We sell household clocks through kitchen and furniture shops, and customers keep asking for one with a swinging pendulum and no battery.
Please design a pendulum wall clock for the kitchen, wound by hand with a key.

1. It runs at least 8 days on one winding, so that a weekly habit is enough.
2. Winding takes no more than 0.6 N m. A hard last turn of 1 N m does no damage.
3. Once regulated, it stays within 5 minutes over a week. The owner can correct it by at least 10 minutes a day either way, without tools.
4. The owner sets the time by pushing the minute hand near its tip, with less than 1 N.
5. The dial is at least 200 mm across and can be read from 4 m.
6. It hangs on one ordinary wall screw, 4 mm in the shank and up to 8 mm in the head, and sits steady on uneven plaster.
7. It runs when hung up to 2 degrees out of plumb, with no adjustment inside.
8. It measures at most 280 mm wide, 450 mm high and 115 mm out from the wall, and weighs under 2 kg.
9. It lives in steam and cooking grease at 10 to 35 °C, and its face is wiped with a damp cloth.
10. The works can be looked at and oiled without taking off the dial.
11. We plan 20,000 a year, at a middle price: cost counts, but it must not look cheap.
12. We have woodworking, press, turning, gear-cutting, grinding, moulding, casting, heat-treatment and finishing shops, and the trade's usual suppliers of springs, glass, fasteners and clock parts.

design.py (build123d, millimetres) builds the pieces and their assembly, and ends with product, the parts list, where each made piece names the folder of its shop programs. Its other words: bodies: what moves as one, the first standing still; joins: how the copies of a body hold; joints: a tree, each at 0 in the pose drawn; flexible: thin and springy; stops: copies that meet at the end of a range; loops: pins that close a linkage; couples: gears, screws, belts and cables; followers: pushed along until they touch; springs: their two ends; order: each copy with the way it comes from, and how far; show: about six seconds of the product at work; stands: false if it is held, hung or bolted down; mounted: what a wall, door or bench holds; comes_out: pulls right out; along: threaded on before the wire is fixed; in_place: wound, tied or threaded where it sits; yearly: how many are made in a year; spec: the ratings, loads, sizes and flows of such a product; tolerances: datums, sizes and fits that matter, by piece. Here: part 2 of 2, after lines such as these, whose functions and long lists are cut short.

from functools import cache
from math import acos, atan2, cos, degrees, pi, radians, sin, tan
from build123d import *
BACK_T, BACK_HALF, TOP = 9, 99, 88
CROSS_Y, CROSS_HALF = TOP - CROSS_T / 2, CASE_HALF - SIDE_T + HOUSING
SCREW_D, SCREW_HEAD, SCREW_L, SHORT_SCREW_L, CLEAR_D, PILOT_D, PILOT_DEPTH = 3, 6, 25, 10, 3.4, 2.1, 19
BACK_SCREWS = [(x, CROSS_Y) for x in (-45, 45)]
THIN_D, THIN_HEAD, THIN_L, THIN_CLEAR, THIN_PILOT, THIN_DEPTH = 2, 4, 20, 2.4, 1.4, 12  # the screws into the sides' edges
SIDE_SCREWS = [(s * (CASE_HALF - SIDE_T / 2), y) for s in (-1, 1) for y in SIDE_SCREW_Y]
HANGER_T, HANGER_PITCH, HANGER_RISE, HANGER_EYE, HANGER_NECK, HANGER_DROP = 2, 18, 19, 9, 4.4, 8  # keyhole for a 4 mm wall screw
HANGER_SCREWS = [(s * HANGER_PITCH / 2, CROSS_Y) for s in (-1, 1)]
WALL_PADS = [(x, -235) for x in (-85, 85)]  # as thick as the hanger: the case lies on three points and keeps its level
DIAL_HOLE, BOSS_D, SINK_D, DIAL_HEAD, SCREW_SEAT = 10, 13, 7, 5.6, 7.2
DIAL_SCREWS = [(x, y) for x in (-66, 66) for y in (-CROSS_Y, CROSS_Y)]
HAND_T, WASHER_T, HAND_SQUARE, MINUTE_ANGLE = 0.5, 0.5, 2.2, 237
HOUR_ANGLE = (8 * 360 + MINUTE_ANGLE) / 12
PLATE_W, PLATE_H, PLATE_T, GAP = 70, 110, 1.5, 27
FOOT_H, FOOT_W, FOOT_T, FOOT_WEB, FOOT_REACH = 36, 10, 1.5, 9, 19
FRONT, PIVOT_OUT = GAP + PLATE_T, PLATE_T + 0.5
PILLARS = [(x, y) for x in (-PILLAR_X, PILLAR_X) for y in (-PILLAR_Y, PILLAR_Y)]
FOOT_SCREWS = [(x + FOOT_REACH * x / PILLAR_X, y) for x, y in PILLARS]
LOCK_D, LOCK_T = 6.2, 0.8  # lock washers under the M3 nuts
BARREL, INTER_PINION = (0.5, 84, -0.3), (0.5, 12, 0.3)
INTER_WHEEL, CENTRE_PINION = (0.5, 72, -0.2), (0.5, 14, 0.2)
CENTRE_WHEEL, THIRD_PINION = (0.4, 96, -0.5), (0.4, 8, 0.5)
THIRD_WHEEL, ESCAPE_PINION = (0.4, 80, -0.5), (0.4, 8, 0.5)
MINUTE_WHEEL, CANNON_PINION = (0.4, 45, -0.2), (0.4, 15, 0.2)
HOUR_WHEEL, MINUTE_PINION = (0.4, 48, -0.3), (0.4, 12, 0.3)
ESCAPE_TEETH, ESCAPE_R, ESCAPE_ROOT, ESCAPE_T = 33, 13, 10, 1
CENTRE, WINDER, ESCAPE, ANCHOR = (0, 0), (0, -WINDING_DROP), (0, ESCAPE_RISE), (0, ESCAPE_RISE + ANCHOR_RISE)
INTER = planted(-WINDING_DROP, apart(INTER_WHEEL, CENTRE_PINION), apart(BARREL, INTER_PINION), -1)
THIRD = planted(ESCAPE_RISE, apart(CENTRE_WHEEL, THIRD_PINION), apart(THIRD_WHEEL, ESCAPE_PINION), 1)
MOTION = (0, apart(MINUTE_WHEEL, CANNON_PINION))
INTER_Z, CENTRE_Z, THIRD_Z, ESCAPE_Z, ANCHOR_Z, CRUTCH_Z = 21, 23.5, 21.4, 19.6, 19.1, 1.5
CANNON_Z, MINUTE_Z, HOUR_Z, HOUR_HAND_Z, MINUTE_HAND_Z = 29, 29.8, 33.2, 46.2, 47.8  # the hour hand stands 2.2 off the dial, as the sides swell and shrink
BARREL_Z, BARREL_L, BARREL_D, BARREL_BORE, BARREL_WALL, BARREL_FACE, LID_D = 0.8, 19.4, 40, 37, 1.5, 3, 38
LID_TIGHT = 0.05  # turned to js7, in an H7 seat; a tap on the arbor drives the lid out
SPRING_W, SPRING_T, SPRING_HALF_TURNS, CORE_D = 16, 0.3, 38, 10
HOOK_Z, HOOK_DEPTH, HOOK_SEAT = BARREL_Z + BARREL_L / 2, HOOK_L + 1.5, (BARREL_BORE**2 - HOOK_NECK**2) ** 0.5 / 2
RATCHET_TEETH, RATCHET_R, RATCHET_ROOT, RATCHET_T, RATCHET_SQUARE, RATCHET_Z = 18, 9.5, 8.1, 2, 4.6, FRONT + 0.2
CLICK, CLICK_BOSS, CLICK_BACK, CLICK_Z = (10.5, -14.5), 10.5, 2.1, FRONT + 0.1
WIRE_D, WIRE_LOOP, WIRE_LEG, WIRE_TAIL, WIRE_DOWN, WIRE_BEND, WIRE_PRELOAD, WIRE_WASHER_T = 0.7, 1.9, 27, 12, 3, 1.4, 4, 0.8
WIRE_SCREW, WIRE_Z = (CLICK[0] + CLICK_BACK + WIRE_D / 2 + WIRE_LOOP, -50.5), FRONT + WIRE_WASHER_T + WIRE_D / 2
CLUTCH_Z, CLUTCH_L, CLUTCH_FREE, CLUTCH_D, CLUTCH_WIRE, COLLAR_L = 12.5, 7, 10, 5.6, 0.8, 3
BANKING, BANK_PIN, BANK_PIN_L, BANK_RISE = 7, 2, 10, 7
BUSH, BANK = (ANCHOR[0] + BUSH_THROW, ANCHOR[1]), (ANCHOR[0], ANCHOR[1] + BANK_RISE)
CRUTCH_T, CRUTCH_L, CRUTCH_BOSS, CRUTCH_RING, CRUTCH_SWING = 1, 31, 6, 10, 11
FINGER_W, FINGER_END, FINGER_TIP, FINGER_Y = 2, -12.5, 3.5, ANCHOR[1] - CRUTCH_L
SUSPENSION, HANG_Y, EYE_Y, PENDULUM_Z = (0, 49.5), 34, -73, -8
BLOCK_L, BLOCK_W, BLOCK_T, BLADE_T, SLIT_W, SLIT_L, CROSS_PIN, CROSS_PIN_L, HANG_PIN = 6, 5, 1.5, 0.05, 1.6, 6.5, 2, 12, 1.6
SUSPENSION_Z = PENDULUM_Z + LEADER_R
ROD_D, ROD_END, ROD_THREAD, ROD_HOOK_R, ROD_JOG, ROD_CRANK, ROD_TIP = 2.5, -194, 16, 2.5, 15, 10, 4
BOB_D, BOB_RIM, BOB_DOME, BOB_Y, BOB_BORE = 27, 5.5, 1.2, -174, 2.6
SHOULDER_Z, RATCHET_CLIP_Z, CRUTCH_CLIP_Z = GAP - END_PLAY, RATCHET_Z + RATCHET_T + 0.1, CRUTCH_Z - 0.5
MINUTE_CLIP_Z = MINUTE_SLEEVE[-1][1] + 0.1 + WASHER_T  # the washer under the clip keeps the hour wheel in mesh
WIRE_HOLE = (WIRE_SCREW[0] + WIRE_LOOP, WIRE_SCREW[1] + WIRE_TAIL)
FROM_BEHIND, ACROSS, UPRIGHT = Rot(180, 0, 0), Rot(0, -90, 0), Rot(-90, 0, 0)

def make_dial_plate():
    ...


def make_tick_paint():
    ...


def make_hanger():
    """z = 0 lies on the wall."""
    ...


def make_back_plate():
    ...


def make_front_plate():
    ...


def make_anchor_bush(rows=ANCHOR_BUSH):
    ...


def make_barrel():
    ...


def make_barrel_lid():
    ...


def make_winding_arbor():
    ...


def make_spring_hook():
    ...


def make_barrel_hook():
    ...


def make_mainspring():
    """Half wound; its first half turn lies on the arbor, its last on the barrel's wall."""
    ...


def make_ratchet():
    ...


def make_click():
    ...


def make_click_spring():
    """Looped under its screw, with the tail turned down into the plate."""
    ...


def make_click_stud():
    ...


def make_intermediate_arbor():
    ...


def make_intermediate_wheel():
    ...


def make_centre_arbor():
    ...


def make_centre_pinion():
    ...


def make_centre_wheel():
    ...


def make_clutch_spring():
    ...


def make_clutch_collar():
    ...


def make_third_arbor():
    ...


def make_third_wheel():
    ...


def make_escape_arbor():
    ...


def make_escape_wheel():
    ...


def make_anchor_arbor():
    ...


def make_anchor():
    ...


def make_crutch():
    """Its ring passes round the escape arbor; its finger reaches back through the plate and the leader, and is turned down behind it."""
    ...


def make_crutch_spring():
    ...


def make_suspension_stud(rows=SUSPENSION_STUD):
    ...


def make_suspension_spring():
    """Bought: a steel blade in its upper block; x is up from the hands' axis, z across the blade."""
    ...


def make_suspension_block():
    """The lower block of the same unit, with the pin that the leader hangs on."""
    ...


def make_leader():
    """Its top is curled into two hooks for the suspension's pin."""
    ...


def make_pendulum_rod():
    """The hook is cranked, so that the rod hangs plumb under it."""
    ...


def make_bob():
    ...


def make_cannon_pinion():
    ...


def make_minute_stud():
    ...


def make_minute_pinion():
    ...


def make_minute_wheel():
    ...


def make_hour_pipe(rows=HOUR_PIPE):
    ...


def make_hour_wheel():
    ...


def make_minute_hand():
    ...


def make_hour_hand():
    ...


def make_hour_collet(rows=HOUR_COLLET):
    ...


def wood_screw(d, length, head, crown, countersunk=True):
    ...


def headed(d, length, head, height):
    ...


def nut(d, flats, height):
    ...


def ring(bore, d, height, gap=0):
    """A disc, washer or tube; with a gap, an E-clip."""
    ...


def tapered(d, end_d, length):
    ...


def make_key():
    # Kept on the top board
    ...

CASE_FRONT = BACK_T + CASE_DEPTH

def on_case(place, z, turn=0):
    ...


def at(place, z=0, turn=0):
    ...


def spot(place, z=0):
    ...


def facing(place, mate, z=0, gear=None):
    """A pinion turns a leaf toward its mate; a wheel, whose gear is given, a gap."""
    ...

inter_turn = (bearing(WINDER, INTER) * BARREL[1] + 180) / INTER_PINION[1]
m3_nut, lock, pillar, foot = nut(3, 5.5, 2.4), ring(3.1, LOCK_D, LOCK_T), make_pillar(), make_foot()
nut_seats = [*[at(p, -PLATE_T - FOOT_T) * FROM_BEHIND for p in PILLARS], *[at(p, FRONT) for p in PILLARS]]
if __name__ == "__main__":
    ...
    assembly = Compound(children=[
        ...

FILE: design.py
        on_case((0, CROSS_Y), -HANGER_T) * make_hanger(),  # Hanger-1
        *[on_case(p, -HANGER_T) * FROM_BEHIND * wood_screw(SCREW_D, SCREW_L, SCREW_HEAD, 0) for p in HANGER_SCREWS],  # Hanger screw
        *[on_case(p, 0) * tapered(10, 8.4, HANGER_T) for p in WALL_PADS],  # Wall pad
        *[on_case(p, 0) * FROM_BEHIND * wood_screw(SCREW_D, SCREW_L, SCREW_HEAD, 0) for p in BACK_SCREWS],  # Back screw

        *[on_case(p, 0) * FROM_BEHIND * wood_screw(THIN_D, THIN_L, THIN_HEAD, 0) for p in SIDE_SCREWS],  # Side screw
        on_case(CENTRE, CASE_FRONT) * make_dial_plate(),  # Dial plate-1
        on_case(CENTRE, CASE_FRONT) * make_tick_paint(),  # Tick paint-1
        *[on_case(p, CASE_FRONT + SCREW_SEAT) * wood_screw(SCREW_D, SCREW_L, DIAL_HEAD, 0.75) for p in DIAL_SCREWS],  # Dial screw
        at(CENTRE, -PLATE_T) * make_back_plate(),  # Back plate-1
        at(CENTRE, GAP) * make_front_plate(),  # Front plate-1
        at(BUSH) * make_anchor_bush(),  # Anchor bush-1
        at(BANK, FRONT - BANK_PIN_L) * ring(0, BANK_PIN, BANK_PIN_L),  # Banking pin-1
        *[at(p) * pillar for p in PILLARS],  # Pillar
        *[at(p, -PLATE_T, 180 * (p[0] < 0)) * foot for p in PILLARS],  # Foot
        *[seat * lock for seat in nut_seats],  # Lock washer
        *[seat * Pos(0, 0, LOCK_T) * m3_nut for seat in nut_seats],  # Nut
        *[on_case(p, BACK_T + FOOT_T) * wood_screw(SCREW_D, SHORT_SCREW_L, SCREW_HEAD, 2.1, False) for p in FOOT_SCREWS],  # Foot screw
        at(WINDER) * make_barrel(),  # Barrel-1
        at(WINDER) * make_barrel_lid(),  # Barrel lid-1

        at(WINDER) * make_winding_arbor(),  # Winding arbor-1
        at(WINDER, HOOK_Z) * UPRIGHT * Pos(0, 0, CORE_D / 2) * make_spring_hook(),  # Spring hook-1
        at(WINDER, HOOK_Z, 180) * UPRIGHT * Pos(0, 0, -HOOK_SEAT) * make_barrel_hook(),  # Barrel hook-1
        at(WINDER, HOOK_Z) * make_mainspring(),  # Mainspring-1
        at(WINDER, RATCHET_Z) * make_ratchet(),  # Ratchet-1

        at(WINDER, RATCHET_CLIP_Z) * ring(4, 9, 0.7, 3.3),  # Ratchet clip-1
        at(CLICK) * make_click_stud(),  # Click stud-1
        at(CLICK, CLICK_Z) * make_click(),  # Click-1
        at(WIRE_SCREW, FRONT) * ring(3.2, 9, WIRE_WASHER_T),  # Spring washer-1
        at(WIRE_SCREW, WIRE_Z) * make_click_spring(),  # Click spring-1
        at(WIRE_SCREW, WIRE_Z + WIRE_D / 2) * headed(3, 8, 5.6, 2.4),  # Spring screw-1
        at(WIRE_SCREW, GAP) * FROM_BEHIND * m3_nut,  # Spring nut-1
        facing(INTER, WINDER) * Rot(0, 0, inter_turn) * make_intermediate_arbor(),  # Intermediate arbor-1
        facing(INTER, CENTRE, INTER_Z, INTER_WHEEL) * make_intermediate_wheel(),  # Intermediate wheel-1
        at(CENTRE, 0, 90 - MINUTE_ANGLE) * make_centre_arbor(),  # Centre arbor-1
        facing(CENTRE, INTER) * make_centre_pinion(),  # Centre pinion-1
        facing(CENTRE, THIRD, CENTRE_Z, CENTRE_WHEEL) * make_centre_wheel(),  # Centre wheel-1
        at(CENTRE, CLUTCH_Z) * make_clutch_spring(),  # Clutch spring-1
        at(CENTRE) * make_clutch_collar(),  # Clutch collar-1
        facing(THIRD, CENTRE) * make_third_arbor(),  # Third arbor-1
        facing(THIRD, ESCAPE, THIRD_Z, THIRD_WHEEL) * make_third_wheel(),  # Third wheel-1
        facing(ESCAPE, THIRD) * make_escape_arbor(),  # Escape arbor-1
        at(ESCAPE, ESCAPE_Z, -4.45) * make_escape_wheel(),  # Escape wheel-1
        at(ANCHOR) * make_anchor_arbor(),  # Anchor arbor-1
        at(ANCHOR, ANCHOR_Z) * make_anchor(),  # Anchor-1
        at(ANCHOR, CRUTCH_Z) * make_crutch(),  # Crutch-1
        at(ANCHOR, CRUTCH_Z + CRUTCH_T) * make_crutch_spring(),  # Crutch spring-1
        at(ANCHOR, CRUTCH_CLIP_Z) * ring(1.9, 4.5, 0.5, 1.6),  # Crutch clip-1
        at(SUSPENSION, -PLATE_T) * make_suspension_stud(),  # Suspension stud-1
        at((CROSS_PIN_L / 2, SUSPENSION[1]), SUSPENSION_Z) * Rot(0, 90, 0) * tapered(2.08, 1.84, CROSS_PIN_L),  # Suspension pin-1
        at(CENTRE, SUSPENSION_Z) * ACROSS * Rot(0, 0, 90) * make_suspension_spring(),  # Suspension spring-1
        at(CENTRE, SUSPENSION_Z) * ACROSS * Rot(0, 0, 90) * make_suspension_block(),  # Suspension block-1
        at(CENTRE, PENDULUM_Z) * make_leader(),  # Leader-1
        at(CENTRE, PENDULUM_Z) * make_pendulum_rod(),  # Pendulum rod-1
        at((0, BOB_Y), PENDULUM_Z) * make_bob(),  # Bob-1
        at((0, BOB_Y - BOB_D / 2 - 2), PENDULUM_Z) * UPRIGHT * nut(ROD_D, 5, 2),  # Rating nut-1
        facing(CENTRE, MOTION) * make_cannon_pinion(),  # Cannon pinion-1
        at(MOTION) * make_minute_stud(),  # Minute stud-1
        facing(MOTION, CENTRE) * make_minute_pinion(),  # Minute pinion-1
        facing(MOTION, CENTRE, MINUTE_Z, MINUTE_WHEEL) * make_minute_wheel(),  # Minute wheel-1
        at(MOTION, MINUTE_CLIP_Z - WASHER_T) * ring(2.7, 6, WASHER_T),  # Minute washer-1
        at(MOTION, MINUTE_CLIP_Z) * ring(1.5, 4, 0.4, 1.3),  # Minute clip-1
        at(CENTRE) * make_hour_pipe(),  # Hour pipe-1
        facing(CENTRE, MOTION, HOUR_Z, HOUR_WHEEL) * make_hour_wheel(),  # Hour wheel-1
        at(CENTRE, HOUR_HAND_Z, 90 - HOUR_ANGLE) * make_hour_hand(),  # Hour hand-1
        at(CENTRE) * make_hour_collet(),  # Hour collet-1
        at(CENTRE, MINUTE_HAND_Z, 90 - MINUTE_ANGLE) * make_minute_hand(),  # Minute hand-1
        at(CENTRE, MINUTE_HAND_Z + HAND_T) * ring(2.7, 6, WASHER_T),  # Hand washer-1
        at(CENTRE, MINUTE_HAND_Z + HAND_T + WASHER_T) * ring(2.2, 5, WASHER_T),  # Wave washer-1
        at(CENTRE, MINUTE_HAND_Z + HAND_T + 2 * WASHER_T) * nut(2, 4, 1.6),  # Hand nut-1
        on_case((-15, TOP + 3.5), BACK_T + 28) * UPRIGHT * make_key(),  # Key-1
    ])


def made(material, finish, *names, **more):
    return {n: {"folder": n.lower().replace(" ", "_"), "material": material, "finish": finish, **more} for n in names}


def wood_screws(name, length, neck=0):
    return {"bought": f"slotted wood screw {name} {SCREW_D} x {length}", "material": "steel", "finish": "zinc steel",
            "threads": [{"male": True, "d": SCREW_D, "pitch": -1.35, "from": [0, 0, neck], "to": [0, 0, -length]}]}


def copies(name, first, last):
    return [f"{name}-{k}" for k in range(first, last + 1)]


def one(*names):
    return [f"{name}-1" for name in names]


def put(what, way, travel=40):
    names = what if isinstance(what, list) else [what] if what[0] == "@" else one(what)
    return {"put": names, "from": way, "travel": travel}


def group(name, first, *steps):
    return {"group": name, "steps": [{"put": one(first)}, *steps]}


def hinge(name, place, on="frame", moves=None, **more):
    return {"name": name, "type": "hinge", "on": on, "moves": moves or name, "at": spot(place), "axis": REAR, **more}


def geared(follows, drive, follower, driver, ratio):
    return {"follows": follows, "drive": drive, "ratio": -ratio, "between": one(follower, driver)}


FORE, REAR, RIGHT, LEFT, ABOVE, BELOW = [-1, 0, 0], [1, 0, 0], [0, -1, 0], [0, 1, 0], [0, 0, 1], [0, 0, -1]
product = {
    "name": "Pendulum kitchen clock",
    "yearly": 20000,
    "pieces": {
        **made("melamine", "#f2f0e8 plastic", "Dial plate"),
        **made("acrylic paint", "#1c1c1a paint", "Tick paint"),
        **made("plywood", "#e8e6de paint", "Backboard"),
        **made("beech", "#e8e6de paint", "Right side", "Left side", "Top board", "Rail"),
        **made("plywood", "#cdbb98 paint", "Side cover"),
        **made("felt", "felt", "Cover felt"),
        **made("steel DC01", "zinc steel", "Hanger", "Foot"),
        **made("steel DC01", "blackened steel", "Minute hand", "Hour hand"),
        **made("brass C260", "brass", "Back plate", "Front plate", "Intermediate wheel", "Centre wheel", "Third wheel", "Escape wheel", "Minute wheel", "Hour wheel", "Crutch", "Leader"),
        **made("brass C360", "brass", "Pillar", "Barrel", "Barrel lid", "Clutch collar", "Bob", "Cannon pinion"),
        **made("brass C260", "brass", "Minute pinion", "Hour pipe", "Anchor bush", "Suspension stud", set=True),
        **made("brass C260", "blackened brass", "Hour collet", set=True),
        **made("case-hardening steel 16MnCr5", "steel", "Centre pinion", set=True),
        **made("steel C45", "steel", "Intermediate arbor", "Third arbor", "Escape arbor", "Anchor arbor"),
        **made("steel C45", "nickel", "Winding arbor", "Centre arbor", "Ratchet"),
        **made("case-hardening steel 16MnCr5", "steel", "Anchor", "Click"),
        **made("free-cutting steel 11SMnPb30", "steel", "Minute stud"),
        **made("cold-heading steel C10C", "steel", "Spring hook"),
        **made("cold-heading steel C10C", "steel", "Barrel hook", "Click stud", set=True),
        **made("mild steel S235", "blackened steel", "Pendulum rod"),
        **made("spring steel", "steel", "Clutch spring", "Crutch spring"),
        **made("spring steel", "steel", "Click spring", flexible=True),
        "Mainspring": {"bought": "clock mainspring 16 x 0.3 x 1550, hole ends", "material": "spring steel", "finish": "blackened steel", "flexible": True},
        "Suspension spring": {"bought": "pendulum suspension 21.5 x 5 x 0.05", "material": "spring steel", "finish": "steel", "flexible": True},
        "Suspension block": {"bought": "pendulum suspension 21.5 x 5 x 0.05", "material": "brass", "finish": "brass"},
        "Key": {"bought": "clock key no. 7, square 4", "material": "brass", "finish": "brass"},
        "Dial screw": wood_screws("DIN 95", SCREW_L, (SCREW_D - DIAL_HEAD) / 2),
        "Hanger screw": {"bought": "WOOD 3x25"},
        "Wall pad": {"bought": "FOOT 10x2"},
        "Foot screw": wood_screws("DIN 96", SHORT_SCREW_L),
        "Back screw": {"bought": "WOOD 3x25"},
        "Side screw": {"bought": "WOOD 2x20"},
        "Lock washer": {"bought": "spring lock washer M3, DIN 127 B, 3.1 x 6.2 x 0.8", "material": "zinc steel", "finish": "zinc steel", "grams": 0.1},
        "Nut": {"bought": "ISO4032 M3"},
        "Rating nut": {"bought": "ISO4032 M2.5", "finish": "brass"},
        "Hand nut": {"bought": "ISO4032 M2", "finish": "blackened steel"},
        "Hand washer": {"bought": "ISO7089 M2.5", "finish": "blackened steel"},
        "Wave washer": {"bought": "DIN137 M2", "finish": "blackened steel"},
        "Spring screw": {"bought": "ISO7045 M3x8"},
        "Spring washer": {"bought": "large washer ISO7093 M3, 9 x 0.8", "material": "zinc steel", "finish": "zinc steel", "grams": 0.4},
        "Spring nut": {"bought": "ISO4032 M3"},
        "Banking pin": {"bought": "ISO2338 2x10"},
        "Suspension pin": {"bought": "clock taper pin 2 x 12, 1:50", "material": "brass", "finish": "brass"},
        "Ratchet clip": {"bought": "DIN6799 4"},
        "Crutch clip": {"bought": "DIN6799 1.9"},
        "Minute washer": {"bought": "ISO7089 M2.5"},
        "Minute clip": {"bought": "DIN6799 1.5"},
    },
    "bodies": {
        "frame": one("Backboard"),
        "winder": one("Winding arbor", "Spring hook", "Ratchet", "Ratchet clip"),
        "click": one("Click"),
        "barrel": one("Barrel", "Barrel lid", "Barrel hook", "Mainspring"),
        "intermediate": one("Intermediate arbor", "Intermediate wheel"),
        "centre": one("Centre pinion", "Centre wheel"),
        "minute hand": one("Centre arbor", "Clutch spring", "Clutch collar", "Cannon pinion", "Minute hand", "Hand washer", "Wave washer", "Hand nut"),
        "third": one("Third arbor", "Third wheel"),
        "escape": one("Escape arbor", "Escape wheel"),
        "anchor": one("Anchor arbor", "Anchor", "Crutch spring", "Crutch clip"),
        "crutch": one("Crutch"),
        "pendulum": one("Suspension block", "Leader", "Pendulum rod"),
        "rating nut": one("Rating nut"),
        "bob": one("Bob"),
        "motion": one("Minute pinion", "Minute wheel"),
        "hour wheel": one("Hour pipe", "Hour wheel"),
        "hour hand": one("Hour collet", "Hour hand"),
    },
    "joins": [
        *[[*one(side, other), "glue"] for side in ("Right side", "Left side") for other in ("Backboard", "Top board", "Rail")],
        *[[*one(a, b), "press"] for a, b in [
            ("Cover felt", "Right side"), ("Barrel lid", "Barrel"), ("Spring hook", "Winding arbor"), ("Banking pin", "Front plate"), ("Minute stud", "Front plate"),
            ("Intermediate wheel", "Intermediate arbor"), ("Third wheel", "Third arbor"), ("Escape wheel", "Escape arbor"),
            ("Anchor", "Anchor arbor"), ("Clutch collar", "Centre arbor"), ("Cannon pinion", "Centre arbor"),
            ("Suspension pin", "Suspension stud")]],  # hook, collar and cannon pinion sit on knurls
        *[[*one(a, b), "stake"] for a, b in [
            ("Centre pinion", "Centre wheel"), ("Minute pinion", "Minute wheel"), ("Hour pipe", "Hour wheel"), ("Hour collet", "Hour hand"),
            ("Barrel hook", "Barrel"), ("Click stud", "Front plate"), ("Anchor bush", "Front plate"), ("Suspension stud", "Back plate")]],
        ["Cover felt-1", "Side cover-1", "glue"],
        ["Tick paint-1", "Dial plate-1", "glue"],
        *[[pad, "Backboard-1", "glue"] for pad in copies("Wall pad", 1, 2)],
        ["Leader-1", "Suspension block-1", "rests"],  # it hangs by its hooks on the block's pin
        ["Pendulum rod-1", "Leader-1", "linked"],
        ["Key-1", "Top board-1", "rests"],
    ],
    "joints": [
        hinge("pendulum", ANCHOR, range=[-BANKING, BANKING], flexes="Suspension spring-1"),  # the blade bends about a point 2 above the anchor's axis, and the crutch slips 4 degrees past the banking
        hinge("crutch", ANCHOR), hinge("escape", ESCAPE), hinge("third", THIRD), hinge("centre", CENTRE), hinge("intermediate", INTER), hinge("barrel", WINDER),
        hinge("beat", ANCHOR, "crutch", "anchor", range=[-BANKING, BANKING], holds_by=one("Crutch spring", "Crutch")),
        hinge("set hands", CENTRE, "centre", "minute hand", holds_by=one("Clutch spring", "Centre pinion")),
        hinge("motion", MOTION), hinge("hour wheel", CENTRE),
        hinge("hour hand", CENTRE, "hour wheel", holds_by=one("Hour collet", "Hour pipe")),
        hinge("wind", WINDER, moves="winder"),
        hinge("click", CLICK, range=[-10, 0.5]),  # a tooth lifts it 7 degrees, a finger further to let the spring down
        {"name": "rate", "type": "screw", "on": "pendulum", "moves": "rating nut", "at": spot((0, BOB_Y), PENDULUM_Z), "axis": ABOVE, "pitch": 0.45, "range": [-5400, 7200], "comes_out": True},
        {"name": "bob", "type": "slide", "on": "pendulum", "moves": "bob", "at": spot((0, BOB_Y), PENDULUM_Z), "axis": ABOVE, "range": [-7, 9]},  # it can also be turned on the rod, against its friction on the nut
    ],
    "stops": [{"joint": "pendulum", "at": s * BANKING, "between": one("Anchor", "Banking pin")} for s in (-1, 1)],
    "couples": [
        geared("third", "escape", "Third wheel", "Escape arbor", ESCAPE_PINION[1] / THIRD_WHEEL[1]),
        geared("centre", "third", "Centre wheel", "Third arbor", THIRD_PINION[1] / CENTRE_WHEEL[1]),
        geared("intermediate", "centre", "Intermediate wheel", "Centre pinion", CENTRE_PINION[1] / INTER_WHEEL[1]),
        geared("barrel", "intermediate", "Barrel", "Intermediate arbor", INTER_PINION[1] / BARREL[1]),
        geared("motion", "set hands", "Minute wheel", "Cannon pinion", CANNON_PINION[1] / MINUTE_WHEEL[1]),
        geared("hour wheel", "motion", "Hour wheel", "Minute pinion", MINUTE_PINION[1] / HOUR_WHEEL[1]),
    ],
    "loops": [{"between": ["pendulum", "crutch"], "type": "slot", "at": spot((0, FINGER_Y), PENDULUM_Z), "axis": REAR, "along": ABOVE}],
    "followers": [
        {"joint": "escape", "between": one("Escape wheel", "Anchor"), "toward": 1, "runs_on": 360 / ESCAPE_TEETH},
        {"joint": "click", "between": one("Click", "Ratchet"), "toward": 1},
        {"joint": "bob", "between": one("Bob", "Rating nut"), "toward": -1},
    ],
    "springs": [
        {"copy": "Mainspring-1", "from": ["winder", spot((0, WINDER[1] + CORE_D / 2), HOOK_Z)], "to": ["barrel", spot((0, WINDER[1] + BARREL_BORE / 2), HOOK_Z)]},
        {"copy": "Click spring-1", "from": ["frame", spot(WIRE_HOLE, FRONT)], "to": ["click", spot((WIRE_SCREW[0] - WIRE_LOOP, WIRE_SCREW[1] + WIRE_LEG), WIRE_Z)]},
    ],
    "order": [
        {"put": one("Backboard")},
        group("carcass", "Left side", put("Top board", RIGHT), put("Rail", RIGHT), put("Right side", RIGHT)),
        put("@carcass", FORE), put(copies("Back screw", 1, 2), REAR), put(copies("Side screw", 1, 6), REAR), put("Hanger", REAR), put(copies("Hanger screw", 1, 2), REAR),
        put(copies("Wall pad", 1, 2), REAR),
        group(
            "movement", "Back plate",
            put("Suspension stud", REAR), put(copies("Pillar", 1, 4), FORE), put(copies("Foot", 1, 4), REAR), put(copies("Lock washer", 1, 4), REAR), put(copies("Nut", 1, 4), REAR),
            group("barrel", "Barrel", {"put": one("Barrel hook"), "path": [[0, 0, -4], [25, 0, 0]]},
                  group("winder", "Winding arbor", put("Spring hook", ABOVE)), put("@winder", REAR, 45),
                  {"put": one("Mainspring"), "in_place": "wound"}, put("Barrel lid", REAR)),
            group("anchor", "Anchor arbor", put("Anchor", REAR), put("Crutch spring", REAR), put("Crutch", REAR), put("Crutch clip", LEFT, 6)),
            group("escape", "Escape arbor", put("Escape wheel", REAR)),
            group("third", "Third arbor", put("Third wheel", REAR)),
            group("intermediate", "Intermediate arbor", put("Intermediate wheel", FORE)),
            group("front", "Front plate", put("Minute stud", REAR), put("Anchor bush", FORE), put("Banking pin", REAR),
                  group("click", "Click", put("Click stud", FORE)), put("@click", FORE),
                  put("Spring washer", FORE), put("Click spring", FORE), put("Spring screw", FORE), put("Spring nut", REAR)),
            # The cannon pinion is pressed on before the plates are closed, with the arbor's rear shoulder on a hollow anvil; the front plate is then captive on the arbor
            group("centre", "Centre arbor", group("sleeve", "Centre pinion", put("Centre wheel", FORE)), put("@sleeve", REAR), put("Clutch spring", REAR), put("Clutch collar", REAR),
                  put("@front", FORE), put("Cannon pinion", FORE)),
            *[put(name, FORE, 50) for name in ("@barrel", "@anchor", "@escape", "@third", "@intermediate", "@centre", copies("Lock washer", 5, 8), copies("Nut", 5, 8))],
            put("Ratchet", FORE), put("Ratchet clip", LEFT, 10),
            group("motion", "Minute pinion", put("Minute wheel", REAR)), group("hour", "Hour pipe", put("Hour wheel", FORE)),
            put("@motion", FORE), put("@hour", FORE), put("Minute washer", FORE), put("Minute clip", LEFT, 6),
            {"group": "suspension", "steps": [{"put": one("Suspension spring", "Suspension block")}, {"put": one("Leader"), "path": [[0, 0, 3], [15, 0, 0]]}]},
            {"put": ["@suspension"], "path": [[0, 0, -3], [20, 0, 0]]}, put("Suspension pin", RIGHT, 14)),
        put("@movement", FORE, 100), put(copies("Foot screw", 1, 4), FORE, 90), group("dial", "Dial plate", put("Tick paint", FORE)), put("@dial", FORE), put(copies("Dial screw", 1, 4), FORE),
        group("hand", "Hour collet", put("Hour hand", FORE)), *[put(name, FORE) for name in ("@hand", "Minute hand", "Hand washer", "Wave washer", "Hand nut")],
        group("pendulum", "Pendulum rod", put("Bob", BELOW), put("Rating nut", BELOW)),
        {"put": ["@pendulum"], "path": [[0, 0, 7], [10, 0, 0], [0, 0, -65], [-90, 0, 0]]},
        group("cover", "Side cover", put("Cover felt", LEFT)), put("@cover", RIGHT), put("Key", ABOVE),
    ],
    "show": [
        {"move": {"wind": 180}, "seconds": 1}, {"move": {"set hands": 720}, "seconds": 2},
        *[{"move": {"pendulum": swing}, "seconds": 0.45} for swing in (4, -4) * 4],
    ],
    "tolerances": {
        "Barrel": {"features": [{"at": [LID_D / 2, 0, BARREL_Z + BARREL_WALL / 2], "size": "H7"}]},
        "Barrel lid": {"features": [{"at": [(LID_D + LID_TIGHT) / 2, 0, BARREL_Z + BARREL_WALL / 2], "size": "js7"}]},
    },
    "spec": {"size": [100, 244, 393], "grams": 1500, "loads": [{"joint": "wind", "newton_metres": 1}]},
    "stands": False,
    "mounted": ["Hanger-1"],
}
